**Hand-over after the visit: built-in gas oven for motorhomes and caravans**

The customer builds recreational vehicles and wants a propane oven to slide into its kitchen cabinets. People cook in a narrow aisle, often off-grid. Volume is 12,000 a year.

**Fixed by the vehicle**
- Cabinet opening 597 wide × 515 high, 560 mm deep.
- Exhaust leaves through a 597 × 48 mm slot in the counter, its rear edge 467 mm behind the cabinet's face. The counter's surface lies 95 to 110 mm above the opening.
- Propane at 2.74 kPa, upper left rear, to a male 5/8-18 UNF, 45° flare.
- 12 V DC at the upper right rear, 2 A at most.

**Cooking**
- At least 55 L, taking a 400 × 350 mm roasting tin.
- Heat input 2.3 to 2.9 kW; settings from 180 to 240 °C.
- Bread and pizza must not scorch underneath.
- The cook wants to see the food and the temperature, and to have a 60 minute reminder.
- A 7 kg dish on a rack that draws out 200 mm.

**Safety and use**
- If the flame dies, the gas must shut off even with a flat battery.
- With 250 °C inside, the door's outer face stays below 70 °C and the cabinet's wood below 90 °C.
- The open door reaches no more than 500 mm into the aisle. If a dish can be stood on it, it must bear 20 kg in the middle.
- No more than 50 N at the handle.
- On the road the door stays shut against 0.5 g.
- Nothing stands more than 10 mm above the counter. A 150 ml cup spilt there must not wet wiring or insulation.
- 34 kg at most, complete.

**Our shop:** an ordinary appliance works with presses, welding, machining, tube and wire work, moulding, enamelling, plating and painting. The usual suppliers offer castings, glass, gas controls, electrical parts and hardware.

## Design

**What the cabinet and the cook ask for**

The opening fixes the outside, the counter slot fixes where the exhaust goes, and the tin fixes the inside. The hard loads fall on the door: 20 kg in its middle when open, and 0.5 g when shut. Heat is the other problem, because wood surrounds the oven.

**Controls above, cavity below**

Controls beside the cavity would leave more height. But the valve is 82 mm wide, so with its walls the column takes about 100 mm. The cavity would shrink from 460 to 360 mm, and to 346 mm between the rack guides, so a 400 × 350 tin would fit neither way round. The controls therefore go on top, behind a panel 88 mm high. The cavity is 460 × 340 × 405 mm, or 63 L.

The casing is 545 mm wide, which leaves about 26 mm of air to the wood on each side. Two stainless uprights bridge that gap. Their screw faces are 595 mm apart and their edges lap the cabinet's face.

**A door that drops**

A side-hung door 604 mm wide would swing about 600 mm into the aisle. Hinged 10 mm above the opening's floor, the door reaches 453 mm. It then becomes a shelf, so the 20 kg counts.

Three panes keep its face cool. As an estimate, take a thermal resistance of 0.1 m²K/W for the outside air film and 0.3 for each gap. With 250 °C inside and 25 °C outside, two gaps give 25 + 225 × 0.1/0.7 = 57 °C; one gap gives 81 °C. The middle pane adds 1.7 kg and stays.

**Balancing the door and holding it shut**

The door weighs about 9 kg with its centre 0.2 m from the pivot, so it pulls down with 18 Nm when open. Each hinge has a spring of 3.8 mm wire, 20 mm outside, with 37 coils: 79,000 × 3.8⁴/(8 × 16.2³ × 37) = 13 N/mm. Stretched 41 mm it pulls 530 N through two links on a 16 mm lever. The pair gives 17 Nm, so the door should come down gently and stay down. With only 1 Nm between them, the springs must be matched to the weighed door.

The same springs could also hold the door shut. But there they pull only 217 N each on a 7 mm lever, 3 Nm in all, and 0.5 g on the door needs 9 Nm. So each hinge gets a hardened arm that reaches into the casing and snaps past a leaf of stainless spring strip.

**Where the 20 kg goes**

The dish, in the middle of the door and 219 mm from the pivot, and the door pull each pair of links with about 30 Nm/16 mm = 1,900 N. Their net section is 2 × 4.8 × 1.5 mm, which gives 130 MPa. Each hinge foot, 2.5 mm S355, hooks over one stud and presses its heel up under another. The moment at the notch is 38 Nm on a section 27 mm high, again about 130 MPa. The pane under the dish, taken as a 326 mm strip, sees 196 × 326/4 ÷ (402 × 4²/6) = 15 MPa, against the 50 usual for toughened glass. An M4 screw locks each foot; with both undone and the springs pinned, the door lifts off.

**Flame, stone and rack**

A 0.85 mm jet at 2.74 kPa passes 0.57 mm² × 54 m/s × 0.9 = 0.028 L/s, or 2.6 kW. The round burner has 60 ports of 2.4 mm, so each square millimetre carries 9.6 W.

A plate above it spreads the flame, and a 12 mm cordierite stone lies in a tray 16 mm above the plate. Steel storing the same heat would weigh about 5 kg; the stone weighs 3.

The rack slides on guides pressed into the cavity's sides. A foot drops behind each guide for travel, and a hook below the guides stops the rack from tipping. Its 7 mm side wires work hardest when it is drawn out: a 7 kg dish centred 100 mm behind the front bar puts about 25 N on each, 240 mm past the guide's end. That gives about 180 MPa, against a yield of 355.

**Keeping the wood cool**

Glass wool, 15 mm round the cavity and 20 mm behind it, slows the heat. Under the floor there is room for only 12 mm, because combustion air passes over it. More wool would not cool the space behind the controls, so a 4 W cross-flow fan draws air in through the top cover and blows it through a duct beneath them and out under the panel.

**Through the counter**

The flue rises behind the cavity into a sleeve that hangs from the counter grille. The sleeve slides 10 mm either way, which suits counters 93 to 113 mm above the opening. Cabinet air rises round the sleeve. A 0.2 L trough under the air slots catches spills, and what falls straight through the exhaust slots stays in the flue's enamelled foot, 51 mm deep.

**Making 12,000 a year**

- **Cavity, flue, frame and door panel:** DC01 steel, pressed, welded and then enamelled, since enamel will not survive welding. The cavity sides, door panel, control panel and grille are drawn, so their corners and edges are rounded.
- **Casing:** aluminium sheet, 0.8 mm, with 1 mm for the bottom and the fan deck, blanked and flanged. One side panel serves both flanks.
- **Uprights:** roll formed, one section for both sides.
- **Small brackets:** mostly progressive dies.
- **Gas fittings:** turned from brass hexagon bar. The gas tubes to the burner and pilot are bent aluminium.
- **Knobs and grips:** moulded, with draft and even walls.

**Bought parts**

The thermostat valve comes with a flame-failure magnet that the pilot's thermocouple holds open, so shut-off needs no battery. Timer, pilot, igniter, fan, lamp, sensors, glass, stone, wool, seals and screws are also bought.

**Order of assembly**

1. Weld and enamel the cavity with its flue and hinge receivers.
2. Add the bottom and the door catches, then nozzle, pilot and burner through the mouth.
3. Fit lamp, sensors, wool, deck and fan.
4. Fit the control panel, then the gas tubes, and test for leaks.
5. Hook in the finished door and lock its feet.
6. Add uprights and casing, then knobs, stone and rack.
7. In the vehicle, lower the vent through the counter and run down its two long screws.

**Check against the brief**

- **Opening:** met. The body is 595 wide and 513 high; the gas fitting ends 500 mm behind the face.
- **Slot and counter height:** met. The vent tray is 594 × 46 mm, its rear 466 mm behind the face; 93 to 113 mm covers the counters.
- **Gas connection:** met, 5/8-18 UNF flare at the upper left rear.
- **12 V:** met at the upper right rear; lamp, fan and igniter take 20 W or 1.7 A, which leaves 0.3 A for the display.
- **Volume and tin:** tin met, 446 mm between guides. Volume missed: of 63 L from floor to roof, burner and stone take the lowest 106 mm and leave 44 L. The 45 mm of air above the roof's wool would add only 8 L, so the buyer must say whether that will do.
- **Heat input:** met, 2.6 kW. **Settings:** met, 175 to 250 °C.
- **Scorching:** to be tested.
- **View and timer:** met, with a window showing 402 × 310 mm above the door's trim and a 60 minute bell. **Temperature display:** missed as yet. Probe, board and window are in place, but the board's circuit, which must read the probe and drive the digits on 0.3 A, is still to be designed.
- **Rack load:** held, at about 180 MPa in the 7 mm side wires. Wires of 6 mm would see about 290 MPa, too near yield under a hot dish. **Rack travel:** met, 201 mm. Lugs 16 mm further back would stop it at 185 mm.
- **Flame failure:** met, without 12 V.
- **Door face:** about 60 °C, to be tested. **Wood:** estimated at 55 °C under the oven and 80 °C at the counter's cut edge, to be tested. A heat balance must back this, also with the fan stopped, since the gas burns on without 12 V.
- **Door reach:** met, 453 mm. **20 kg on the door:** links, feet and pane hold it by the sums above; the welds to the frame are to be tested.
- **Handle force:** met by estimate, to be measured. Catch leaves 20 mm wide would take 33 N greased and 52 N dry, and the springs add 8 N, so dry catches would need 60 N. The leaves are therefore 14 mm wide and need 52 × 0.7 + 8 = 44 N dry.
- **0.5 g:** the greased catches hold 23 N at 0.39 m, or 9 Nm, which with the springs' 3 Nm is 12 Nm, or about 0.7 g; to be tested. There is no separate travel latch.
- **Height on the counter:** met, 8 mm over the screw heads.
- **Spill:** open. The trough holds the cup only when level; tilted 2° lengthwise it keeps 0.1 L, so it must be deeper. The flue's foot holds the cup: its floor lies 51 mm below its opening into the cavity, with tight seams up to there, and 200 × 20 × 51 mm hold 0.2 L, enough even in a vehicle parked off level. With a floor 40 mm higher, water could run on and drip through the cavity floor's air holes onto the foil of the floor wool. More than 0.2 L at once would overflow either. Drops on the sleeve's wall would run down outside the flue to the wool, so the sleeve needs a lip that leads them inside. Then both are to be tested.
- **Mass:** not yet shown. The sum is about 33.4 kg against 34: 32.6 kg of parts, and 0.8 kg for 0.1 mm of enamel on 3.3 m². The casing weighs 3.7 kg in aluminium, a dearer sheet; in galvanised steel of 0.6 and 0.8 mm it would weigh 8.3 kg and bring the oven to 38 kg. Enamel of 0.17 mm would use up the margin, so the enamelled oven must still be weighed.
- **Volume of 12,000 a year:** met by the tooling above.

Two more trade-offs remain. Taking the door off means lifting out the vent and drawing the oven 100 mm out of the cabinet. The open door's handle hangs 60 mm below the opening. Still open: overtightened vent screws would bend their brackets, which must be stiffened.

The model that follows doesn't yet have the display board's circuit. That, the buyer's answer on volume, and the changes, sums and tests still open above hold up its release.

design.py (build123d, millimetres) builds the pieces and their assembly, and ends with product, the parts list, where each made piece names the folder of its shop programs. Its other words: bodies: what moves as one, the first standing still; joins: how the copies of a body hold; joints: a tree, each at 0 in the pose drawn; after: joints that move first; holds_by: the pair that keeps a setting, or hand, or load; lifts_off: kept on by its weight, or free to be pulled out; stops: copies that meet at the end of a range; loops: pins that close a linkage; springs: their two ends; cables: drawn only; order: each copy with the way it comes from, and how far; show: about six seconds of the product at work; stands: false if it is held, hung or bolted down; mounted: what a wall, door or bench holds; bends: pressed aside as the other moves; carries: the load of its use; yearly: how many are made in a year; spec: the ratings, loads, sizes and flows of such a product; turn: leaves its place by turning. Part 1 of 3:

FILE: design.py
from functools import partial
from math import acos, atan, cos, degrees, radians, sin, sqrt, tan

from build123d import *

# The oven's own frame: x = 0 in the middle, y = 0 on the cabinet's face, z = 0 under the uprights.
LIFT = 60  # the open door's handle is the lowest point
T_CASE, T_LINER, T_DECK, T_FRAME, T_BRACKET, T_FOOT, T_ARM, T_GLASS = 0.8, 0.8, 1, 1, 1.5, 2.5, 3, 4  # the bottom panel is as thick as the deck
CLEAR, PILOT, COLLAR_H, M4_CLEAR = 4, 2.8, 0.8, 4.5  # holes for the 3.5 tapping screws, and for M4
LAP = 12  # flanges for spot welds
BOTH = (1, -1)

# Front
HALF, HEIGHT, FACE_Y = 302, 544, -26
PANEL_H = 88
PANEL_R, PAN_R = 6, 6  # corners of the control panel and the inner door panel, rounded for the drawing die
PANEL_Z = HEIGHT - PANEL_H / 2
FIELD_W, FIELD_H, FIELD_T = 480, 54, 3
FIELD_Y = FACE_Y + FIELD_T
WINDOW_W, WINDOW_H, WINDOW_R, WINDOW_LAP = 86, 30, 1, 4
KNOB_X, KNOB_Y, KNOB_D, KNOB_H, BLADE_L, CONE_H, CROWN_R = 159, -30, 38, 29, 46, 18, 90
SHAFT_D, SHAFT_FLAT, SHAFT_GRIP, INSERT_D, INSERT_L, CONTROL_PITCH = 6, 4.6, 13, 6.7, 6, 22
GAS_TURN, GAS_PUSH, TIMER_TURN = 235, 2.5, 350
POST_X, POST_Y, POST_TOP = 285, -11, HEIGHT - PANEL_H
MOUNT_X, MOUNT_Y = 297.5, 10  # the uprights' screw faces, 595 apart for the 597 opening
FRAME_X, FRAME_Y, FRAME_Z0, FRAME_Z1 = 271, 26, 5, 438
MOUTH_R, SEAL_GAP, SEAL_W, SEAL_H, SEAL_WALL, SEAL_Z0 = 24, 4, 16, 14, 0.8, 34  # the shut door squeezes the seal by 3

# Cavity, 460 x 340 x 405; it ends in front of the flue
CAV_X, CAV_Y0, CAV_Y1, CAV_Z0, CAV_Z1, RIM = 230, FRAME_Y + T_FRAME, 432, 37, 377, 10
CAV_Y, CAV_Z, BACK_Y = (CAV_Y0 + CAV_Y1) / 2, (CAV_Z0 + CAV_Z1) / 2, CAV_Y1 + T_LINER
RIB_Y0, RIB_Y1, RIB_W, RIB_H, RIB_R, RIB_RAMP, NUB_W, NUB_L = 72, 414, 15, 7, 5.5, 30, 22, 10
NUB_Y = [300, 214, 214, 214]  # stop lugs; the lowest holds the flame plate over the burner
RIB_SLOPE = 30  # the rack guides' flanks slope for the press
RIB_Z = [97 + 60 * i for i in range(4)]
BAFFLE_Y, BAFFLE_H = 70, 30
FLUE_X, FLUE_DEPTH, FLUE_Z0 = 100, 20, 295
WOOL_SIDE, WOOL_REAR, WOOL_FLOOR = 15, 20, 12

# Rack and stone tray. At home a foot drops behind each guide; a firm pull lifts it over the ramp.
# A hook then runs under the guide as far as its lug. Lifted at home, the hook passes behind the guide and comes out above it.
RACK_D, RACK_EDGE, RACK_Y0, RACK_Y1, RACK_R = 7, CAV_X - 2.2, 38, 420, 12
RACK_X = RACK_EDGE - RACK_D / 2
WIRE_D, WIRE_PITCH, WIRES, SET_DOWN = 4, 41, 10, 0.04
HOOK_D, HOOK_X, HOOK_Y, HOOK_DROP, TOE_D, TOE_X, TOE_Y, TOE_DROP = 5, 210, 427, 13.5, 3, 226, RIB_Y1 - 1.8, 3
FLANK = tan(radians(RIB_SLOPE))
RACK_Z = RIB_Z[1] + RIB_W / 2 - (CAV_X - RACK_X) * FLANK + RACK_D / 2 / cos(radians(RIB_SLOPE))
RACK_PATH = [(x, y, 0) for x, y in ((0.1, RACK_Y1), (RACK_X, RACK_Y1), (RACK_X, RACK_Y0), (-RACK_X, RACK_Y0), (-RACK_X, RACK_Y1), (-0.1, RACK_Y1))]
WIRE_L, HOOK_R, TOE_Z = HOOK_Y - RACK_Y0 + 4, 1.5 * HOOK_D, RACK_Z - (RACK_D + TOE_D) / 2 + SET_DOWN
PLATE_X, PLATE_Y0, PLATE_Y1, PLATE_Z = RACK_EDGE, 31, 430, 114
TRAY_X, TRAY_Y0, TRAY_L, TRAY_Z, TRAY_H, STONE_T = 198, 38, 340, 130, 12, 12
RACK_HOOK, PLATE_HOOK = [[(x, HOOK_Y, z) for x, z in ((-RACK_EDGE, low), (-HOOK_X, low), (-HOOK_X, top), (HOOK_X, top), (HOOK_X, low), (RACK_EDGE, low))]
                         for top, low in ((RACK_Z + (RACK_D - HOOK_D) / 2, RIB_Z[1] - HOOK_DROP), (PLATE_Z - T_LINER - HOOK_D / 2, RIB_Z[0] - HOOK_DROP))]
PLATE_OUT, RACK_OUT = [HOOK_Y - HOOK_D / 2 - y - NUB_W / 2 + (CAV_X - RACK_EDGE) * FLANK for y in NUB_Y[:2]]
RACK_RISE = RIB_Z[1] + RIB_W / 2 - (CAV_X - TOE_X) * FLANK - TOE_Z + TOE_D / 2
PLATE_TILT, RACK_TILT = [degrees(atan(rise / (TOE_Y - RIB_Y0 - RIB_R))) for rise in (TOE_DROP, RACK_RISE)]

CASE_X, CASE_Y0, CASE_Y1, CASE_Z0, CASE_Z1 = FRAME_X + T_FRAME, 30, 466, 2, 513
CASE_Y, BASE_Z, DECK_Z = (CASE_Y0 + CASE_Y1) / 2, FRAME_Z0 + T_FRAME, FRAME_Z1 + T_DECK
SIDE_BOSS, REAR_BOSS, BOSS_GAP, BOSS_Z, BOSS_H, BOSS_R = (150, 150), (190, 150), 30, 230, 2, 20
SKID_W, EAR_Z, EAR_H, EAR_PITCH = 20, 478, 36, 22
GRIP_L, GRIP_W, GRIP_DEPTH, GRIP_RIM, GRIP_Z, BARB_L = 90, 28, 28, 6, 479, 16
DUCT_X, DUCT_H, DUCT_FLARE, DUCT_L, FAN_Y, FAN_D = 120, POST_TOP + T_FRAME - DECK_Z, 26.5, 295, 330, 60
DUCT_WALL = Pos(DUCT_X, FAN_Y - FAN_D / 2 - 1) * Rot(0, 0, DUCT_FLARE)
VENT_X, VENT_Y, VENT_W, VENT_L, COUNTER_Z, VENT_DEPTH, SLEEVE_Z0 = 230, 443, 46, 594, 618, 30, 490  # 597 x 48 slot
SLEEVE_X, SLEEVE_Y, SLEEVE_GAP = FLUE_X + LAP + 1.5, FLUE_DEPTH / 2 + 2, 6
STAY_Z, VENT_BOLT_L = 498, 140  # two captive screws raise or lower the vent by 10, to suit the counter
GRILLE_L, GRILLE_W, GRILLE_H, GRILLE_R = 620, 74, 5, 12
BEAD_D, BEAD_WALL, BEAD_X, BEAD_Y = 6, 0.6, 303.5, 29  # the vent's seal; the counter squeezes it by 1.8
TROUGH_L, TROUGH_H, TROUGH_R, TROUGH_Z = 444, 16, 8, COUNTER_Z - 74
FLUE_Y, VENT_Z, STAY_H = BACK_Y + FLUE_DEPTH / 2, COUNTER_Z + GRILLE_H - T_LINER, STAY_Z - T_BRACKET - DECK_Z
AIR_SLOTS = [(s * 180, VENT_Y + y, 70, 8) for s in BOTH for y in (-13, 0, 13)]  # x, y, length, width
GRILLE_SLOTS = [*AIR_SLOTS, *[(0, VENT_Y + s * 16, 224, 4) for s in BOTH], *[(x * 50, VENT_Y + s * 5.5, 96, 8) for x in BOTH for s in BOTH]]
SLEEVE_OUTLINE = [(s * x, FLUE_Y + s * (SLEEVE_Y + n * T_LINER), r) for s in BOTH for x, n, r in (
    (SLEEVE_X + T_LINER, 1, 1.6), (LAP + 2 - SLEEVE_X, 1, 0), (LAP + 2 - SLEEVE_X, 2, 0), (-SLEEVE_X - T_LINER, 2, 1.6))]

# Gas train
BURNER_Y, BURNER_D, BURNER_Z0, BURNER_H, CAP_H, JET_Z = 255, 130, 48, 30, 9, 62
CAP_D, PORT_D, PORT_RINGS, PORTS = BURNER_D + 2 * T_LINER + 0.4, 2.4, (50, 57), 30
VENTURI_D, VENTURI_Y0, VENTURI_Y1, HOLDER_Y = 18, 275, 371, 392
HOLDER_AF, HOLDER_HEX, HOLDER_NOSE, FLARE_HEX, FLARE_BORE = 17, 6, 11, 14, 7.1
NOZZLE_AF, NOZZLE_HEX, NOZZLE_M, NOZZLE_PITCH, NOZZLE_TAP, NOZZLE_BORE, NOZZLE_DRILL = 8, 4, 6, 0.75, 10, 2.5, 4.5
JET_D = 0.85  # 2.6 kW of propane at 2.74 kPa
PILOT_X, PILOT_Y, PILOT_Z, PILOT_STEM = -80, 300, 74, 70  # the stem takes the joint away from the flame, into the incoming air
VALVE_Y0, VALVE_Y1, PORT_Z, PORT_L, SOCKET = FIELD_Y + T_FRAME, 55, 488, 10, 8
INLET_X, MAIN_X, BRANCH_X = -KNOB_X - 27, -KNOB_X, -KNOB_X + 19
INLET_D, MAIN_D, BRANCH_D, INLET_STAY_Y = 10, 8, 4, 426
INLET_Y = CASE_Y1 + 4  # the hexagon stands outside the casing, for a second spanner
SADDLE_Y, SADDLE_Z, SADDLE_HOLE = BACK_Y + WOOL_REAR + 0.2, FRAME_Z1 - 16, 5  # both tubes are clipped to a tab of the deck
MAIN_Y, BRANCH_Y = SADDLE_Y + MAIN_D / 2, SADDLE_Y + BRANCH_D / 2
MAIN_R, BRANCH_R, INLET_WALL, TUBE_WALL, BRANCH_WALL = 3 * MAIN_D, 3 * BRANCH_D, 1.5, 1, 0.7
CONE_D = 9.5  # 24 degree seat of DIN 2353 LL 8
CONE_L = (CONE_D - MAIN_D - 0.1) / 2 / tan(radians(12))
FLARE_D, FLARE_PITCH = 15.875, 25.4 / 18  # 5/8-18 UNF, SAE 45 degree flare for 3/8 inch tube
TUBE_START = VALVE_Y1 + PORT_L - SOCKET
MAIN_PATH = [(MAIN_X, TUBE_START, PORT_Z), (MAIN_X, MAIN_Y, PORT_Z), (MAIN_X, MAIN_Y, JET_Z), (0, MAIN_Y, JET_Z),
             (0, HOLDER_Y + T_BRACKET + HOLDER_HEX + PORT_L - SOCKET, JET_Z)]
BRANCH_PATH = [(BRANCH_X, TUBE_START, PORT_Z), (BRANCH_X, BRANCH_Y, PORT_Z), (BRANCH_X, BRANCH_Y, PILOT_Z), (PILOT_X, BRANCH_Y, PILOT_Z),
               (PILOT_X, PILOT_Y + PILOT_STEM - SOCKET, PILOT_Z)]

# Electrics
BOARD_W, BOARD_H, BOARD_T, BOARD_GAP, STANDOFF_D = 116, 48, 1.6, 10, 4.2
BOARD_HOLES = [(x * 52, z * 18) for x in BOTH for z in BOTH]
BOARD_Y = FIELD_Y + BOARD_GAP + BOARD_T
PLUGS = {"valve": ["run switch", "lamp switch", "ignition switch"], "loads": ["igniter", "thermal switch", "fan", "probe", "lamp"],
         "supply": ["supply"]}  # two pins a circuit: 6, 10 and 2 ways, so each plug fits its own socket only
PLUG_X, PLUG_Z, PIN_PITCH, BOARD_R, BOARD_HOLE = {"valve": -30, "loads": 10, "supply": 40}, -18, 2.5, 2, 3.2
CIRCUIT_X = {name: PLUG_X[plug] + (len(names) - 1 - 2 * k) * PIN_PITCH for plug, names in PLUGS.items() for k, name in enumerate(names)}
LAMP_AT, PROBE_AT, BULB_AT = (-200, 350), (125, 360), (-125, 360)  # under the roof, above the top rack
LEADS_AT, GLAND_AT, TAG_T = (-115, 96), (190, 488), 0.5

# Door, drawn shut
PIVOT_Y, PIVOT_Z, SWING = -10, 10, 90
DOOR_Z0, DOOR_Z1, GLASS_Y = 4.5, 453, FACE_Y + T_GLASS
PAN_X, PAN_Y0, PAN_Y1, PAN_Z0, PAN_Z1 = 276, GLASS_Y + 1, 15, 2, 445
PANE_W, PANE_H, PANE_Z, PANE_R, PANE_LAP, STEP_H, STEP_W = 430, 354, 195, 16, 14, 5, 9
MIDDLE_X, MIDDLE_Y, MIDDLE_Z, TRIM_H = 224, 2, 210, 48
TAPE_T, TAPE_W, TAPE_INSET = 1, 38, 2  # the trim's elastic bond, which lets it grow along the glass
BUSH_H, SLEEVE_D, SLEEVE_RIM = 1.5, 5, 0.8
MIDDLE_HOLES = [(s * MIDDLE_X, z * 140) for s in BOTH for z in BOTH]
HANDLE_Z, HANDLE_W, HANDLE_T, HANDLE_EDGE, HANDLE_R, HANDLE_ANGLE = 403, 24, 12, 3, 600, 20.5
HANDLE_HEEL, HANDLE_PAD, HANDLE_X, HANDLE_TAP = 50, 30, 243, 8
HANDLE_SPAN = (HANDLE_R + HANDLE_HEEL) * sin(radians(HANDLE_ANGLE))
STOP_Z, STOP_L, STOP_W, STOP_H, STOP_WALL, STOP_Y, STOP_PITCH = 316, 32, 38, 8, 2, 2, 12
POST_D, POST_BORE, POST_NECK, POST_HEAD_D, POST_HEAD, WASHER_T = 10, 4.3, T_BRACKET + 0.3, 17, 2, 0.8

# Hinges
HINGE_X, SLOT_W, SLOT_Z1, NOTCH_W, NOTCH_DEPTH, CHANNEL_W, T_LINK = 259, 7, 102, 17, 4, 22, 1.5
PIN_D, PIN_HOLE, PIN_HEAD_D, PIN_HEAD, PIN_TAIL, CLIP_D, CLIP_T = 6, 6.2, 9, 1.8, 2, 5, 0.7  # groove for DIN 6799 5
CRANK_R, CRANK_LEAD, LINK_L, YOKE_Y, ANCHOR_Z = 18, 25, 85, 1, 296
ARM_SCREWS, ARM_M, ARM_CLEAR = [(-12, 54), (-12, 72)], 5, 5.3  # each clamps a spacer to one wall of the channel, and ends in the other
SPACER_D, SPACER_L, SPACER_HOLE, KNURL_D, KNURL_L = 8, CHANNEL_W - 0.4, 8.2, 8.3, T_ARM + 2 * T_BRACKET
SHOULDER_D, STAKE_H, SPACER_TIP_D, CHEEK_HOLE = 9.5, 0.6, 7, 8.4  # the cheeks slip over the knurl, so only the arm bites it
CRANK = (PIVOT_Y + CRANK_R * sin(radians(CRANK_LEAD)), PIVOT_Z + CRANK_R * cos(radians(CRANK_LEAD)))
YOKE_SHUT = CRANK[1] + sqrt(LINK_L ** 2 - (YOKE_Y - CRANK[0]) ** 2)
YOKE_RISE = CRANK[1] - PIVOT_Z - (YOKE_Y - PIVOT_Y)
YOKE_OPEN = PIVOT_Z - (CRANK[0] - PIVOT_Y) + sqrt(LINK_L ** 2 - YOKE_RISE ** 2)
SPRING_WIRE, SPRING_D, SPRING_COILS, SPRING_FREE = 3.8, 20, 37, 178
SPRING_EYE = (PIN_D + SPRING_WIRE) / 2
SPRING_L = ANCHOR_Z - YOKE_OPEN + 2 * SPRING_EYE
SEAT_STUD, HEEL_STUD, STUD_D, STUD_NECK, STUD_HEAD_D, STUD_HEAD, STUD_SPIGOT = (47, 16), (80, 36), 9, 5.2, 13, 2, 7
LOCK_AT, LOCK_HOLE, UNHOOK, NOTCH_LIP = (11.5, 31), 3.2, 13, 2.2
FOOT_SCREW, PAD_D = (63, 44.5), 10  # behind the cheeks' swing, on an emboss of the receiver
CATCH_Y, CATCH_W, NOSE_Y, NOSE_Z, CATCH_RAMP = 178, 14, -10.5, 32.3, 49
RECEIVER_X = HINGE_X - 1.5 * T_FOOT
PLANES = {"x": (Plane.YZ, 1), "y": (Plane.XZ, -1), "z": (Plane.XY, 1)}
LOW, HIGH = (Align.CENTER, Align.CENTER, Align.MIN), (Align.CENTER, Align.CENTER, Align.MAX)
UP, DOWN, FRONT, REAR, RIGHT, LEFT = (0, 0, 1), (0, 0, -1), (0, -1, 0), (0, 1, 0), (1, 0, 0), (-1, 0, 0)


def facing(way, points):
    return [Plane(p, z_dir=way).location for p in points]


# Screws, each at the face that its head bears on
def side_screws(spots):
    return [p for s in BOTH for p in facing((s, 0, 0), [(s * (CASE_X + T_CASE), y, z) for y, z in spots])]


def side_row(z):
    return side_screws([(CASE_Y + s * 100, z) for s in BOTH])


POST_SCREWS = side_screws([(CASE_Y0 + 12, z) for z in (90, POST_TOP - 90)])
EAR_SCREWS = side_screws([(CASE_Y0 + 12, EAR_Z)])
PANEL_SCREWS = [p for s in BOTH for p in facing((s, 0, 0), [(s * CASE_X, CASE_Y0 + 12, EAR_Z + z * EAR_PITCH / 2) for z in BOTH])]
REAR_SCREWS = side_screws([(CASE_Y1 - 12, z) for z in (90, POST_TOP - 90, EAR_Z)])
BASE_SCREWS, DECK_SCREWS, COVER_SCREWS = side_row(BASE_Z + 9), side_row(DECK_Z + 9), side_row(CASE_Z1 - 9)
SIDE_SCREWS = POST_SCREWS + EAR_SCREWS + REAR_SCREWS + BASE_SCREWS + DECK_SCREWS + COVER_SCREWS
SILL_SCREWS = facing(DOWN, [(s * 150, 38, FRAME_Z0) for s in BOTH])
HEAD_SCREWS = facing(UP, [(s * 220, 38, DECK_Z) for s in BOTH])
HEEL_SCREWS = facing(DOWN, [(s * 150, CAV_Y1 + 11, BASE_Z) for s in BOTH])
CATCH_SCREWS = facing(UP, [(s * HINGE_X, CATCH_Y + y, BASE_Z + T_DECK + T_LINER) for s in BOTH for y in (10, 22)])
DUCT_SCREWS = facing(UP, [(s * p.X, p.Y, DECK_Z + T_CASE) for s in BOTH for p in [(DUCT_WALL * Pos(9, -y)).position for y in (40, DUCT_L - 40)]])
FAN_SCREWS = facing(UP, [(s * (DUCT_X - 20), FAN_Y + 40, DECK_Z + 1) for s in BOTH])
IGNITER_AT, THERMAL_AT, EARTH_AT = (225, 290), (215, 205), (190, 320)
IGNITER_SCREWS = facing(UP, [(IGNITER_AT[0], IGNITER_AT[1] + s * 36, DECK_Z + 2) for s in BOTH])
THERMAL_SCREWS = facing(UP, [(THERMAL_AT[0], THERMAL_AT[1] + s * 12, DECK_Z + 1) for s in BOTH])
EARTH_SCREWS = facing(UP, [(*EARTH_AT, DECK_Z + TAG_T)])
SADDLE_SCREWS = facing(REAR, [(x - d / 2 - SADDLE_HOLE, SADDLE_Y + T_LINER, SADDLE_Z) for x, d in ((MAIN_X, MAIN_D), (BRANCH_X, BRANCH_D))])
INLET_SCREWS = facing(UP, [(INLET_X + s * 11, 412, DECK_Z + T_BRACKET) for s in BOTH])
STAY_SCREWS = facing(UP, [(s * VENT_X + x * 8, 412, DECK_Z + T_BRACKET) for s in BOTH for x in BOTH])
BURNER_SCREWS = facing(UP, [(s * 78, BURNER_Y, CAV_Z0 + T_FRAME) for s in BOTH])
HOLDER_SCREWS = facing(UP, [(s * 16, HOLDER_Y + 14, CAV_Z0 + T_BRACKET) for s in BOTH])
PILOT_SCREWS = facing(UP, [(PILOT_X + s * 13, PILOT_Y + 14, CAV_Z0 + T_BRACKET) for s in BOTH])
SENSOR_SCREWS = facing(REAR, [(x, BACK_Y + 1, z + 10) for x, z in (PROBE_AT, BULB_AT)])
GRILLE_SCREWS = facing(UP, [(s * x, VENT_Y + y, VENT_Z + T_LINER) for x, y in ((132, 15), (132, -15), (287, 0)) for s in BOTH])
VENT_BOLTS = facing(UP, [(s * VENT_X, VENT_Y, VENT_Z + T_LINER) for s in BOTH])
CONTROL_SCREWS = facing(FRONT, [(s * KNOB_X + x * CONTROL_PITCH / 2, FIELD_Y, PANEL_Z) for s in BOTH for x in BOTH])
SPINDLE_HOLES = facing(FRONT, [(s * KNOB_X, FIELD_Y, PANEL_Z) for s in BOTH])
STANDOFFS = facing(REAR, [(x, FIELD_Y, PANEL_Z + z) for x, z in BOARD_HOLES])
VENTURI_HOLE = facing(REAR, [(0, BURNER_D / 2, JET_Z - BURNER_Z0)])
PORT_HOLES = [Rot(0, 0, (n + k / 2) * 360 / PORTS) * Pos(r, 0) for k, r in enumerate(PORT_RINGS) for n in range(PORTS)]
FOOT_SCREWS = [p for s in BOTH for p in facing((s, 0, 0), [(s * (HINGE_X + T_FOOT / 2), *FOOT_SCREW)])]
STUDS = [(s, y, z) for s in BOTH for y, z in (SEAT_STUD, HEEL_STUD)]
JET_SCREWS = facing(REAR, [(PILOT_X + s * 13, PILOT_Y + T_BRACKET, PILOT_Z) for s in BOTH])
TRIM_SCREWS = facing(DOWN, [(s * 150, -11, PAN_Z0) for s in BOTH])
STOP_SCREWS = facing(RIGHT, [(PAN_X + STOP_WALL, STOP_Y, STOP_Z + s * STOP_PITCH / 2) for s in BOTH])
SEAL_X, SEAL_Z = CAV_X - 1 + SEAL_GAP + SEAL_W / 2, CAV_Z1 - 1 + SEAL_GAP + SEAL_W / 2
HOOK_LINE, LOW_HOOK = SEAL_X + 4, 50  # the barbs pass outside the cavity's flanges

SEAL_HOOKS = facing(FRONT, [(s * x, FRAME_Y, z) for s in BOTH for x, z in (*((HOOK_LINE, z) for z in (LOW_HOOK, 195, 340)), (190, SEAL_Z + 4), (63, SEAL_Z + 4))])

cut = partial(extrude, amount=4, both=True, mode=Mode.SUBTRACT)


def across(axis, at):
    """The sketch plane square to an axis."""
    plane, sign = PLANES[axis]
    return plane.offset(sign * at)

def strip(axis, path, t, start, end, radius=1):
    """Bent sheet from start to end along an axis. The metal lies left of the path; inside radii are radius x t."""
    points = [Vector(p) for p in path]
    lefts = [Vector(UP).cross(b - a).normalized() for a, b in zip(points, points[1:])]
    middle = [p + (a + b) * (t / 2 / (1 + a.dot(b))) for p, a, b in zip(points, lefts[:1] + lefts, lefts + lefts[-1:])]
    with BuildPart() as bent:
        with BuildSketch(across(axis, start)):
            with BuildLine():
                FilletPolyline(middle, radius=(radius + 0.5) * t)
            trace(line_width=t)
        extrude(amount=PLANES[axis][1] * (end - start), dir=PLANES[axis][0].z_dir)
    return bent.part


def holes(places, d, depth=3):
    with Locations(places):
        Cylinder(d / 2, 2 * depth, mode=Mode.SUBTRACT)


def collars(places, under, t):
    """Drawn holes for tapping screws, in a sheet t thick that lies under what they clamp."""
    with Locations(places), Locations((0, 0, -under - t)):
        Cylinder((PILOT + t) / 2, COLLAR_H, align=HIGH)
    holes(places, PILOT, 4)


def outline(points, r):
    """A closed outline with all corners rounded: by r, or by a corner's third number."""
    with BuildSketch() as shape:
        with BuildLine():
            FilletPolyline([p[:2] for p in points], radius=[(*p, r)[2] for p in points], close=True)
        make_face()
    return shape.sketch


def pan(w, h, r, depth, edge, inset):
    """The solid form of a drawn pan, bottom on z = 0, mouth up; inset = 0 is its outside, a thickness its inside."""
    with BuildPart() as form:
        with BuildSketch(Plane.XY.offset(inset)):
            RectangleRounded(w - 2 * inset, h - 2 * inset, r - inset)
        extrude(amount=depth - inset)
        fillet(form.faces().sort_by(Axis.Z)[0].edges(), edge - inset)
    return form.part


def boss(foot, height, slope, inset=0):
    """The solid form of an emboss on z = 0, from the outline of its foot; walls slope degrees off the pull."""
    with BuildPart() as form:
        with BuildSketch(Plane.XY.offset(-inset)):
            add(foot)
            if inset:
                offset(amount=-inset * tan(radians(45 - slope / 2)))
        extrude(amount=height, taper=slope)
    return form.part


def oblong(w, h, r):
    return outline([(w / 2, h / 2), (-w / 2, h / 2), (-w / 2, -h / 2), (w / 2, -h / 2)], r)


def boss_spots(size):
    return [(a * (size[0] + BOSS_GAP) / 2, b * (size[1] + BOSS_GAP) / 2) for a in BOTH for b in BOTH]


def emboss(plane, size):
    """Raises four stiffening fields out of a casing panel."""
    form = boss(oblong(size[0] + 2 * BOSS_H, size[1] + 2 * BOSS_H, BOSS_R + BOSS_H), BOSS_H, 45)
    with Locations(plane), Locations(boss_spots(size)):
        add(form)
        add(Pos(0, 0, -T_CASE) * form, mode=Mode.SUBTRACT)


def rod(path, d, r, wall=0):
    """Wire or tube bent along a path of corners."""
    with BuildPart() as bent:
        with BuildLine() as line:
            FilletPolyline(path, radius=r)
        with BuildSketch(Plane(path[0], z_dir=Vector(path[1]) - Vector(path[0]))):
            Circle(d / 2)
            if wall:
                Circle(d / 2 - wall, mode=Mode.SUBTRACT)
        sweep(path=line.wire())
    return bent.part


def turned(profile):
    """A round piece from its half section, (radius, z)."""
    with BuildPart() as body:
        with BuildSketch(Plane.XZ):
            Polygon(*profile, align=None)
        revolve()
    return body.part


def ring(outer, inner, length):
    return turned([(inner / 2, 0), (outer / 2, 0), (outer / 2, length), (inner / 2, length)])


def hexagon(flats, z0, z1):
    with BuildPart() as bar:
        with BuildSketch(Plane.XY.offset(z0)):
            RegularPolygon(flats / 2, 6, major_radius=False)
        extrude(amount=z1 - z0)
    return bar.part


def block(x0, x1, y0, y1, z0, z1, mode=Mode.ADD):
    with Locations(((x0 + x1) / 2, (y0 + y1) / 2, (z0 + z1) / 2)):
        Box(abs(x1 - x0), abs(y1 - y0), abs(z1 - z0), mode=mode)


# ---------------------------------------------------------------- cavity
def make_front_frame():
    t, rear = T_FRAME, FRAME_Y + 24
    with BuildPart() as frame:
        add(strip("z", [(-FRAME_X, rear), (-FRAME_X, FRAME_Y), (FRAME_X, FRAME_Y), (FRAME_X, rear)], t, FRAME_Z0 + 2 * t, FRAME_Z1 - 2 * t))
        add(strip("x", [(rear - 4, FRAME_Z1), (FRAME_Y, FRAME_Z1), (FRAME_Y, FRAME_Z0), (rear - 4, FRAME_Z0)], t, -CAV_X - 5, CAV_X + 5))
        with BuildSketch(across("y", FRAME_Y)):
            with Locations((0, CAV_Z)):
                RectangleRounded(2 * CAV_X - 2, CAV_Z1 - CAV_Z0 - 2, MOUTH_R)
            with Locations([(s * HINGE_X, 104) for s in BOTH]):
                RectangleRounded(SLOT_W + 2, 188, 1)
            with Locations((0, 13.5)), GridLocations(36, 0, 12, 1):
                SlotOverall(28, 7)  # combustion air
        cut()
        collars(POST_SCREWS, T_CASE + t, t)
        collars(HEAD_SCREWS, T_DECK, t)
        holes(SILL_SCREWS, CLEAR)
        holes(SEAL_HOOKS, 3)
    return frame.part


def make_cavity_floor():
    with BuildPart() as floor:
        add(strip("x", [(CAV_Y1, CAV_Z0 - LAP), (CAV_Y1, CAV_Z0), (CAV_Y0, CAV_Z0), (CAV_Y0, CAV_Z0 - LAP)], T_LINER, -CAV_X - RIM, CAV_X + RIM))
        with BuildSketch(across("z", CAV_Z0)):
            with Locations([(s * 130, 380) for s in BOTH]), GridLocations(18, 18, 6, 3):
                Circle(5.5)  # secondary air
        cut()
        collars(BURNER_SCREWS, T_FRAME, T_LINER)
        collars(HOLDER_SCREWS + PILOT_SCREWS, T_BRACKET, T_LINER)
    return floor.part


def make_cavity_roof():
    with BuildPart() as roof:
        add(strip("x", [(CAV_Y0, CAV_Z1 + LAP), (CAV_Y0, CAV_Z1), (CAV_Y1, CAV_Z1), (CAV_Y1, CAV_Z1 + LAP)], T_LINER, -CAV_X - RIM, CAV_X + RIM))
    return roof.part


def make_cavity_back():
    foot = BASE_Z + T_DECK
    with BuildPart() as back:
        add(strip("x", [(CAV_Y1, CAV_Z1 + LAP), (CAV_Y1, foot), (CAV_Y1 + 19, foot)], T_LINER, -CAV_X - RIM, CAV_X + RIM))
        block(-FLUE_X - LAP, FLUE_X + LAP, CAV_Y1, BACK_Y, CAV_Z1, CASE_Z1)  # the flue's front wall
        with BuildSketch(across("y", CAV_Y1)):
            with Locations((0, FLUE_Z0 + 62)):
                RectangleRounded(2 * FLUE_X - 20, 22, 8)
            for spot, d in ((LAMP_AT, 36), (PROBE_AT, 6), (BULB_AT, 6), (LEADS_AT, 12), ((0, JET_Z), MAIN_D + 4), ((PILOT_X, PILOT_Z), BRANCH_D + 4)):
                with Locations(spot):
                    Circle(d / 2)
        cut()
        collars(HEEL_SCREWS, T_DECK, T_LINER)
        collars(SENSOR_SCREWS, T_FRAME, T_LINER)
    return back.part


def side_form(side, inset):
    """A cavity side with its four rack guides, each with a pointed rear end and a lug under it."""
    inward = Plane(origin=(side * CAV_X, CAV_Y, CAV_Z), x_dir=(0, -side, 0), z_dir=(-side, 0, 0))
    half, tip = RIB_W / 2, RIB_Y1 - RIB_R + RIB_R / sin(radians(RIB_RAMP))
    ramp = tip - half / tan(radians(RIB_RAMP))
    corners = [(side * (CAV_Y - y), z) for y, z in ((RIB_Y0, -half), (RIB_Y0, half), (ramp, half), (tip, 0), (ramp, -half))]
    with BuildPart() as form:
        add(Rot(0, 180, 0) * pan(CAV_Y1 - CAV_Y0, CAV_Z1 - CAV_Z0, 8, RIM, 3.2, inset))
        with Locations([(0, z - CAV_Z) for z in RIB_Z]):
            add(boss(outline(corners[::side], RIB_R), RIB_H, RIB_SLOPE, inset))
        with Locations([(side * (CAV_Y - y), z - CAV_Z - NUB_L / 2) for y, z in zip(NUB_Y, RIB_Z)]):
            add(boss(oblong(NUB_W, RIB_W + NUB_L, RIB_R), RIB_H, RIB_SLOPE, inset))
    return inward.location * form.part


def make_cavity_side(side):
    with BuildPart() as wall:
        add(side_form(side, 0))
        add(side_form(side, T_LINER), mode=Mode.SUBTRACT)
    return wall.part


def make_baffle():
    half, low = CAV_X - 4, CAV_Z1 - BAFFLE_H
    with BuildPart() as baffle:
        add(strip("x", [(BAFFLE_Y + 16, CAV_Z1), (BAFFLE_Y, CAV_Z1), (BAFFLE_Y, low)], T_LINER, -half, half))
        with BuildSketch(across("y", BAFFLE_Y)):
            add(outline([(8 - half, low), (half - 8, low), (half, CAV_Z1 - 6), (half, CAV_Z1 + 9), (-half, CAV_Z1 + 9), (-half, CAV_Z1 - 6)], 4))
        extrude(amount=20, both=True, mode=Mode.INTERSECT)
    return baffle.part


def make_flue():
    """Its floor and its seams up to the opening into the cavity are welded tight, so its foot holds a cup spilt down the flue."""
    t, rear = T_LINER, BACK_Y + FLUE_DEPTH
    with BuildPart() as flue:
        add(strip("z", [(-FLUE_X - LAP, BACK_Y), (-FLUE_X, BACK_Y), (-FLUE_X, rear), (FLUE_X, rear), (FLUE_X, BACK_Y), (FLUE_X + LAP, BACK_Y)], t, FLUE_Z0 + t, CASE_Z1))
        add(strip("x", [(rear, FLUE_Z0 + 20), (rear, FLUE_Z0), (BACK_Y + 0.2, FLUE_Z0)], t, 2 - FLUE_X, FLUE_X - 2))
        block(-FLUE_X - t, FLUE_X + t, BACK_Y + 0.2, rear - t, FLUE_Z0 - t, FLUE_Z0)
        for s in BOTH:
            block(s * FLUE_X, s * (FLUE_X + t), BACK_Y + 2 * t, rear - t, FLUE_Z0 + 0.3, FLUE_Z0 + t)
    return flue.part


def make_receiver(side):
    x, low = RECEIVER_X, BASE_Z + 1.5
    with BuildPart() as receiver:
        add(strip("z", [(CAV_X + RIM + 1, CAV_Y0), (x, CAV_Y0), (x, 91)], T_FOOT, low, 150))
        with BuildSketch(across("x", x)):
            add(outline([(0, low), (91, low), (91, 40), (46, 150), (0, 150)], 4))
        extrude(amount=20, both=True, mode=Mode.INTERSECT)
        block(CAV_X, HOOK_LINE + 3, FRAME_Y, FRAME_Y + 5, LOW_HOOK - 4, LOW_HOOK + 4, Mode.SUBTRACT)
        holes(facing(RIGHT, [(x, y, z) for y, z in (SEAT_STUD, HEEL_STUD)]), STUD_SPIGOT + 0.1)
        for face, mode in ((x, Mode.ADD), (x - T_FOOT, Mode.SUBTRACT)):  # the pad that the foot is screwed to
            with Locations(facing(RIGHT, [(face, *FOOT_SCREW)])):
                Cone(PAD_D / 2 + T_FOOT, PAD_D / 2, T_FOOT, align=LOW, mode=mode)
        holes(FOOT_SCREWS, M4_CLEAR, 6)
        if side < 0:
            mirror(about=Plane.YZ, mode=Mode.REPLACE)
    return receiver.part


def make_upright():
    with BuildPart() as post:
        add(strip("z", [(FRAME_X, FRAME_Y + 24), (FRAME_X, FRAME_Y), (POST_X, FRAME_Y), (POST_X, POST_Y), (HALF, POST_Y), (HALF, 0),
                        (MOUNT_X, 0), (MOUNT_X, 2 * MOUNT_Y)], T_FRAME, 0, POST_TOP))
        holes(POST_SCREWS, CLEAR)
        for x, d in ((POST_X, 8), (MOUNT_X, CLEAR)):  # a wood screw passes the first wall and draws the second to the cabinet
            holes(facing(LEFT, [(x, MOUNT_Y, z) for z in (60, POST_TOP - 60)]), d)
    return post.part


def make_door_seal():
    with BuildPart() as seal:
        path = [(-SEAL_X, FRAME_Y, SEAL_Z0), (-SEAL_X, FRAME_Y, SEAL_Z), (SEAL_X, FRAME_Y, SEAL_Z), (SEAL_X, FRAME_Y, SEAL_Z0)]
        with BuildLine() as line:
            FilletPolyline(path, radius=MOUTH_R + SEAL_GAP + SEAL_W / 2)
        with BuildSketch(Plane.XY.offset(SEAL_Z0)) as bulb:
            with Locations((-SEAL_X, FRAME_Y - SEAL_H / 2)):
                Rectangle(SEAL_W, SEAL_H)
            fillet(bulb.vertices().group_by(Axis.Y)[0], SEAL_W / 2 - 1)
            offset(amount=-SEAL_WALL, mode=Mode.SUBTRACT)
        sweep(path=line.wire())
        with Locations(SEAL_HOOKS):  # barbs
            add(turned([(0, 0.5), (1.4, 0.5), (1.4, -T_FRAME), (2, -T_FRAME), (1, -4), (0, -4)]))
    return seal.part


def make_wool_wrap():
    x, z = CAV_X + RIM + 0.3, CAV_Z1 + T_LINER
    with BuildPart() as wool:
        add(strip("y", [(-x, CAV_Z0 - LAP), (-x, z), (x, z), (x, CAV_Z0 - LAP)], WOOL_SIDE, FRAME_Y + 21, CAV_Y1 - 2, radius=0.01))
        block(-HALF, HALF, 0, 94, 0, 153, Mode.SUBTRACT)
        block(-HALF, HALF, CATCH_Y - 20, CATCH_Y + 16, 0, 100, Mode.SUBTRACT)
    return wool.part


def make_rear_wool():
    with BuildPart() as wool:
        block(-CAV_X - RIM - WOOL_SIDE, CAV_X + RIM + WOOL_SIDE, BACK_Y, BACK_Y + WOOL_REAR, BASE_Z + T_DECK + T_LINER, CAV_Z1 + WOOL_SIDE)
        block(-SLEEVE_X, SLEEVE_X, CAV_Y1, CASE_Y1, FLUE_Z0 - 2, CASE_Z1, Mode.SUBTRACT)
        for (x, z), d in ((LAMP_AT, 42), (PROBE_AT, 32), (BULB_AT, 32), (LEADS_AT, 18), ((-6, JET_Z), 30), ((PILOT_X - 3, PILOT_Z), 20)):
            holes(facing(REAR, [(x, BACK_Y, z)]), d, WOOL_REAR + 1)
        with Locations(HEEL_SCREWS):
            Box(8, 40, 24, mode=Mode.SUBTRACT)
    return wool.part


# ---------------------------------------------------------------- casing
def make_floor_wool():  # foil up; the combustion air passes over it
    with BuildPart() as wool:
        block(-CAV_X - RIM, CAV_X + RIM, 70, CAV_Y1 - 24, BASE_Z + T_DECK, BASE_Z + T_DECK + WOOL_FLOOR)
    return wool.part


def make_bottom_panel():
    with BuildPart() as base:
        add(strip("y", [(-CASE_X, BASE_Z + 16), (-CASE_X, BASE_Z), (CASE_X, BASE_Z), (CASE_X, BASE_Z + 16)], T_DECK, 96, CASE_Y1 - 24))
        block(4 - CASE_X, CASE_X - 4, CASE_Y0, CASE_Y1 - 1, BASE_Z, BASE_Z + T_DECK)
        collars(BASE_SCREWS, T_CASE, T_DECK)
        collars(SILL_SCREWS, T_FRAME, T_DECK)
        collars(CATCH_SCREWS, T_LINER, T_DECK)
        holes(HEEL_SCREWS, CLEAR)
    return base.part


def make_deck():
    t, low, high = T_DECK, EAR_Z - EAR_H / 2, EAR_Z + EAR_H / 2
    with BuildPart() as deck:
        add(strip("y", [(-CASE_X, DECK_Z + 16), (-CASE_X, FRAME_Z1), (CASE_X, FRAME_Z1), (CASE_X, DECK_Z + 16)], t, 54, CAV_Y1 - 4))
        block(4 - CASE_X, CASE_X - 4, CASE_Y0, 60, FRAME_Z1, DECK_Z)
        for x in (-CASE_X, CASE_X - t):  # ears that carry the control panel
            with BuildSketch(across("x", x)):
                Polygon((54, DECK_Z + 16), (110, DECK_Z + 16), (70, high), (CASE_Y0, high), (CASE_Y0, low), (54, low), align=None)
            extrude(amount=t, dir=RIGHT)
        add(strip("x", [(CAV_Y1 - 10, FRAME_Z1), (SADDLE_Y - t, FRAME_Z1), (SADDLE_Y - t, SADDLE_Z - 9)], t, MAIN_X - 19, BRANCH_X + 6))
        for places, under in ((DECK_SCREWS + DUCT_SCREWS, T_CASE), (FAN_SCREWS + THERMAL_SCREWS, 1), (IGNITER_SCREWS, 2), (INLET_SCREWS + STAY_SCREWS, T_BRACKET),
                              (EARTH_SCREWS, TAG_T), (SADDLE_SCREWS, T_LINER)):
            collars(places, under, t)
        holes(HEAD_SCREWS + PANEL_SCREWS + EAR_SCREWS, CLEAR)
    return deck.part


def make_duct():
    """Widens from the fan to the whole front, and laps onto the control panel's lower flange."""
    top = DECK_Z + DUCT_H
    near, far = [(DUCT_WALL * Pos(-3, -y)).position for y in (0, DUCT_L)]
    with BuildPart() as duct:
        with BuildSketch(Plane.XY.offset(top)):
            Polygon((0, -8), (CASE_X - 4, -8), (CASE_X - 4, FRAME_Y), (far.X, FRAME_Y), (far.X, far.Y), (near.X, near.Y), (near.X, FAN_Y - FAN_D / 2), (0, FAN_Y - FAN_D / 2), align=None)
        extrude(amount=T_CASE)
        add(DUCT_WALL * strip("y", [(-12, top), (0, top), (0, DECK_Z), (16, DECK_Z)], T_CASE, -DUCT_L, 0))
        mirror(about=Plane.YZ)
        holes(DUCT_SCREWS, CLEAR)
    return duct.part


def make_top_cover():
    top, rear = CASE_Z1, 400
    with BuildPart() as cover:
        add(strip("y", [(CASE_X, top - 16), (CASE_X, top), (-CASE_X, top), (-CASE_X, top - 16)], T_CASE, 54, rear - 3))
        add(strip("x", [(rear, top - 10), (rear, top), (1, top)], T_CASE, 4 - CASE_X, CASE_X - 4))
        with BuildSketch(across("z", top)):
            with Locations((0, 340)), GridLocations(16, 16, 24, 5):
                Circle(5)
        cut()
        collars(COVER_SCREWS, T_CASE, T_CASE)
    return cover.part


def make_side_panel():
    with BuildPart() as panel:
        block(CASE_X, CASE_X + T_CASE, CASE_Y0, CASE_Y1, CASE_Z0, CASE_Z1)
        add(strip("y", [(CASE_X - SKID_W, 0), (CASE_X + T_CASE, 0), (CASE_X + T_CASE, 10)], T_CASE, CASE_Y0 + 24, CASE_Y1 - 24))  # skid
        emboss(Plane((CASE_X + T_CASE, CASE_Y, BOSS_Z), x_dir=REAR, z_dir=RIGHT), SIDE_BOSS)
        with BuildSketch(across("x", CASE_X)):
            with Locations((CASE_Y, GRIP_Z)):
                RectangleRounded(GRIP_L + 0.3, GRIP_W + 0.3, 6)
        cut()
        holes(SIDE_SCREWS, CLEAR)
        holes(side_screws([(y, EAR_Z + z * EAR_PITCH / 2) for y in (CASE_Y0 + 12, CASE_Y1 - 12) for z in BOTH]), 8)  # clear the heads of the panel's screws
        holes(side_screws([(y, FOOT_SCREW[1]) for y in (FOOT_SCREW[0], 2 * CASE_Y - FOOT_SCREW[0])]), 10)  # to reach the hinge foot's screw
    return panel.part


def make_rear_panel():
    rear = CASE_Y1 + T_CASE
    with BuildPart() as panel:
        add(strip("z", [(CASE_X, CASE_Y1 - 20), (CASE_X, rear), (-CASE_X, rear), (-CASE_X, CASE_Y1 - 20)], T_CASE, CASE_Z0, CASE_Z1))
        emboss(Plane((0, rear, BOSS_Z), x_dir=LEFT, z_dir=REAR), REAR_BOSS)
        holes(facing(REAR, [(INLET_X, rear, PORT_Z)]), 28)
        holes(facing(REAR, [(GLAND_AT[0], rear, GLAND_AT[1])]), 12.3)
        collars(REAR_SCREWS, T_CASE, T_CASE)
    return panel.part

def make_grip():
    wall = 2
    with BuildPart() as grip:
        with BuildSketch():
            RectangleRounded(GRIP_L + 2 * GRIP_RIM, GRIP_W + 2 * GRIP_RIM, 10)
        extrude(amount=wall, taper=1)
        with BuildSketch():
            RectangleRounded(GRIP_L, GRIP_W, 6)
        extrude(amount=-GRIP_DEPTH, taper=1.5)
        with BuildSketch(Plane.XY.offset(wall)):
            RectangleRounded(GRIP_L - 2 * wall, GRIP_W - 2 * wall, 6 - wall)
        extrude(amount=-GRIP_DEPTH, taper=1.5, mode=Mode.SUBTRACT)
        floors = grip.faces().filter_by(Plane.XY).sort_by(Axis.Z)
        fillet(floors[0].edges() + floors[1].edges(), 1.5)
        for s in BOTH:  # barbs, each under a window for the steel that forms it
            with BuildSketch(Plane.YZ):
                Polygon((s * (GRIP_W / 2 - 1), -T_CASE), (s * (GRIP_W / 2 + 0.7), -T_CASE), (s * (GRIP_W / 2 - 1), -7), align=None)
            extrude(amount=BARB_L / 2, both=True)
            block(-BARB_L / 2 - 0.5, BARB_L / 2 + 0.5, s * (GRIP_W / 2 - 0.1), s * (GRIP_W / 2 + 1.5), -T_CASE, wall, Mode.SUBTRACT)
    return grip.part


def make_vent_stay():
    top = STAY_H
    with BuildPart() as stay:
        add(strip("x", [(-39, 0), (-19, 0), (-19, top), (10, top)], T_BRACKET, -15, 15))
        holes([Pos(s * 8, 412 - VENT_Y) for s in BOTH], CLEAR)
        holes([Pos(0, 0, top)], 5.4)
    return stay.part


def slots(rows):
    for x, y, length, width in rows:
        with Locations((x, y)):
            SlotOverall(length, width)


def make_vent_tray():
    """Hangs under the grille. The sleeve hangs in it by its ends, and cabinet air rises between the sleeve and the skirts."""
    y0, y1, low = VENT_Y - VENT_W / 2, VENT_Y + VENT_W / 2, COUNTER_Z - VENT_DEPTH
    with BuildPart() as tray:
        add(strip("x", [(y1, low), (y1, VENT_Z), (y0, VENT_Z), (y0, low)], T_LINER, -VENT_L / 2, VENT_L / 2))
        with BuildSketch(across("z", VENT_Z)):
            with Locations((0, VENT_Y)):
                RectangleRounded(2 * (SLEEVE_X + T_LINER), 2 * (SLEEVE_Y + SLEEVE_GAP), 2)
            slots(AIR_SLOTS)
        cut()
        holes(VENT_BOLTS, M4_CLEAR)
        collars(GRILLE_SCREWS, T_LINER, T_LINER)
    return tray.part


def make_outer_flue():
    """Half of the sleeve; two lap each other."""
    x, y, t, top = SLEEVE_X, SLEEVE_Y, T_LINER, VENT_Z
    with BuildPart() as half:
        add(strip("z", [(x - 1.5, -y), (-x, -y), (-x, y + t), (LAP + 2 - x, y + t)], t, SLEEVE_Z0, top))
    return half.part


def trough_form(inset):
    return Pos(0, VENT_Y, TROUGH_Z) * pan(TROUGH_L, VENT_W, TROUGH_R, TROUGH_H, 3.2, inset)


def make_vent_trough():
    """Welded tight round the sleeve, under all the air slots; it holds 0.2 L, which the sleeve's heat dries."""
    with BuildPart() as trough:
        add(trough_form(0))
        add(trough_form(T_LINER), mode=Mode.SUBTRACT)
        with BuildSketch(across("z", TROUGH_Z)):
            add(outline(SLEEVE_OUTLINE, 0))
        cut()
    return trough.part


def grille_form(inset):
    return Pos(0, VENT_Y, COUNTER_Z + GRILLE_H) * Rot(180, 0, 0) * pan(GRILLE_L, GRILLE_W, GRILLE_R, GRILLE_H, 3.2, inset)


def make_grille():
    """Its turned-down rim stands on the counter, outside the seal; the long slots beside the flue's mouth keep its heat from the rim."""
    with BuildPart() as grille:
        add(grille_form(0))
        add(grille_form(T_LINER), mode=Mode.SUBTRACT)
        with BuildSketch(across("z", VENT_Z)):
            slots(GRILLE_SLOTS)
        cut()
        holes(GRILLE_SCREWS, CLEAR)
        holes(VENT_BOLTS, M4_CLEAR)
    return grille.part


def make_vent_seal():  # drawn unsqueezed
    with BuildPart() as seal:
        for inset, mode in ((0, Mode.ADD), (BEAD_WALL, Mode.SUBTRACT)):
            r = BEAD_D / 2 - inset
            with BuildPart(mode=mode) as bead:
                with BuildSketch(across("z", VENT_Z - inset)), Locations((0, VENT_Y)):
                    RectangleRounded(2 * (BEAD_X + r), 2 * (BEAD_Y + r), BEAD_D + r)
                    RectangleRounded(2 * (BEAD_X - r), 2 * (BEAD_Y - r), BEAD_D - r, mode=Mode.SUBTRACT)
                extrude(amount=-2 * r)
                fillet(bead.edges().group_by(Axis.Z)[0], r - 0.5)
    return seal.part


# ---------------------------------------------------------------- controls
def panel_form(inset):
    with BuildPart() as form:
        add(pan(2 * HALF, PANEL_H, PANEL_R, -FACE_Y, 3, inset))
        grow = 2 * (FIELD_T + inset * tan(radians(22.5))) + 1
        with Locations((0, 0, inset)):
            add(boss(oblong(FIELD_W + grow, FIELD_H + grow, 5 + grow / 2), FIELD_T, 45), mode=Mode.SUBTRACT)
    return Plane((0, FACE_Y, PANEL_Z), x_dir=RIGHT, z_dir=REAR).location * form.part


def make_control_panel():
    with BuildPart() as panel:
        add(panel_form(0))
        add(panel_form(T_FRAME), mode=Mode.SUBTRACT)
        with BuildSketch(Plane((0, FIELD_Y, PANEL_Z), x_dir=RIGHT, z_dir=FRONT)):
            RectangleRounded(WINDOW_W - 2 * WINDOW_LAP, WINDOW_H - 2 * WINDOW_LAP, 2)
        cut()
        holes(SPINDLE_HOLES, SHAFT_D + 3)
        holes(STANDOFFS, STANDOFF_D)
        holes(CONTROL_SCREWS, M4_CLEAR)
    return panel.part


def make_panel_bracket():
    with BuildPart() as bracket:
        add(strip("z", [(-20, 0), (0, 0), (0, 75)], T_BRACKET, -EAR_H / 2, EAR_H / 2))
        holes(facing(RIGHT, [(0, CASE_Y0 + 12 - FACE_Y - T_FRAME, s * EAR_PITCH / 2) for s in (-1, 0, 1)]), PILOT)
    return bracket.part


def make_panel_glass():
    with BuildPart() as glass:
        with BuildSketch():
            RectangleRounded(FIELD_W, FIELD_H, 5)
            RectangleRounded(WINDOW_W + 2, WINDOW_H + 2, 1.5, mode=Mode.SUBTRACT)
            with GridLocations(2 * KNOB_X, 0, 2, 1):
                Circle(16.5, mode=Mode.SUBTRACT)
        extrude(amount=FIELD_T)
        with BuildSketch(Plane.XY.offset(FIELD_T)):  # etched dial ticks
            for x, angles in ((-KNOB_X, (0, 55, 90, 112, 135, 158, 180, 208, GAS_TURN)), (KNOB_X, range(0, 360, 30))):
                with Locations([Pos(x, 0) * Rot(0, 0, a) * Pos(0, KNOB_D / 2 + 3) for a in angles]):
                    Rectangle(0.5, 3)
        extrude(amount=-0.2, mode=Mode.SUBTRACT)
    return glass.part


def make_display_window():
    with BuildPart() as window:
        with BuildSketch():
            RectangleRounded(WINDOW_W, WINDOW_H, WINDOW_R)
        extrude(amount=FIELD_T)
    return window.part


def make_display_board():
    with BuildPart() as board:
        with BuildSketch():
            RectangleRounded(BOARD_W, BOARD_H, BOARD_R)
            with Locations(BOARD_HOLES):
                Circle(BOARD_HOLE / 2, mode=Mode.SUBTRACT)
        extrude(amount=BOARD_T)
    return board.part


def d_shaft(d, z0, z1, taper=0):
    """6 mm D shaft of gas taps and timers, 4.6 over the flat."""
    with BuildPart() as shaft:
        with BuildSketch(Plane.XY.offset(z0)):
            Circle(d / 2)
            split(bisect_by=Plane.XZ.offset(SHAFT_D - SHAFT_FLAT - d / 2))
        extrude(amount=z1 - z0, taper=taper)
    return shaft.part


def crown(inset):
    with Locations(facing(RIGHT, [(0, 0, KNOB_H - CROWN_R)])):
        Cylinder(CROWN_R - inset, KNOB_D, mode=Mode.INTERSECT)


def knob_form():
    """A low cone with a tapering, crowned blade across it."""
    r, half, wide, narrow = KNOB_D / 2, BLADE_L / 2, 5, 3.2
    with BuildPart() as knob:
        with BuildSketch():
            add(outline([(-wide, -half), (wide, -half), (narrow, half), (-narrow, half)], 1.5))
        extrude(amount=KNOB_H + 1, taper=1)
        crown(0)
        add(turned([(0, 0), (r, 0), (r - 0.03, 1.5), (0, CONE_H + 2)]))
    return knob.part


def make_knob():
    r, half, wall = KNOB_D / 2, BLADE_L / 2, 2
    with BuildPart() as knob:
        add(knob_form())
        add(turned([(5.3, 0), (r - 2.2, 0), (r - 2.3, 0.8), (5.5, CONE_H - 6.3)]), mode=Mode.SUBTRACT)
        with BuildPart(mode=Mode.SUBTRACT):  # cored blade
            with BuildSketch():
                Polygon((-3.2, wall - half), (3.2, wall - half), (2.6, -5), (-2.6, -5), align=None)
                Polygon((-2.2, 5), (2.2, 5), (1.7, half - wall), (-1.7, half - wall), align=None)
            extrude(amount=KNOB_H, taper=0.6)
            crown(wall)
        add(d_shaft(INSERT_D, 0, INSERT_L), mode=Mode.SUBTRACT)
        add(d_shaft(SHAFT_D + 0.3, INSERT_L, SHAFT_GRIP, taper=0.6), mode=Mode.SUBTRACT)
        add(turned([(0, SHAFT_GRIP), (1.6, SHAFT_GRIP), (1.4, KNOB_H - wall), (0, KNOB_H - wall)]), mode=Mode.SUBTRACT)
    return knob.part


def make_knob_insert():
    with BuildPart() as insert:
        add(d_shaft(INSERT_D, 0, INSERT_L))
        add(d_shaft(SHAFT_D, 0, INSERT_L), mode=Mode.SUBTRACT)
    return insert.part


def make_spindle():
    reach = VALVE_Y0 - KNOB_Y
    with BuildPart() as spindle:
        add(turned([(0, -12), (5, -12), (5, -4), (SHAFT_D / 2, -4), (SHAFT_D / 2, reach - 1), (0, reach - 1)]))
        add(d_shaft(SHAFT_D, reach - 1, reach + SHAFT_GRIP))
    return spindle.part


def spindle_seat(push):
    add(turned([(0, -12.05 - push), (5.05, -12.05 - push), (5.05, -3.95), (3.05, -3.95), (3.05, 0), (0, 0)]), mode=Mode.SUBTRACT)
    holes([Pos(s * CONTROL_PITCH / 2, 0) for s in BOTH], 4, 9)


def make_gas_valve():
    depth, drop = VALVE_Y1 - VALVE_Y0, PORT_Z - PANEL_Z
    with BuildPart() as valve:
        block(-16, 16, -10, 10, -26, 0)
        block(-38, 27, -24, 10, -depth, -26)
        block(16, 38, -20, 10, -22, -6)  # three microswitches
        for k in range(6):
            block(38, 44, 7 - 5 * k, 7.8 - 5 * k, -16, -12)
        for x, d in ((INLET_X, INLET_D), (MAIN_X, MAIN_D), (BRANCH_X, BRANCH_D)):
            with Locations((x + KNOB_X, drop, -depth)):
                Cylinder(d / 2 + 2, PORT_L, align=HIGH)
                with Locations((0, 0, SOCKET - PORT_L)):
                    Cylinder(d / 2 + 0.05, SOCKET, align=HIGH, mode=Mode.SUBTRACT)
        spindle_seat(GAS_PUSH)
    return valve.part


def make_timer():
    with BuildPart() as timer:
        Cylinder(25, 20, align=HIGH)
        spindle_seat(0)
    return timer.part


# ---------------------------------------------------------------- gas train
def cup_form(d, depth, inset):
    with BuildPart() as form:
        with Locations((0, 0, inset)):
            Cylinder(d / 2 - inset, depth - inset, align=LOW)
        fillet(form.edges().sort_by(Axis.Z)[0], 3.5 - inset)
    return form.part
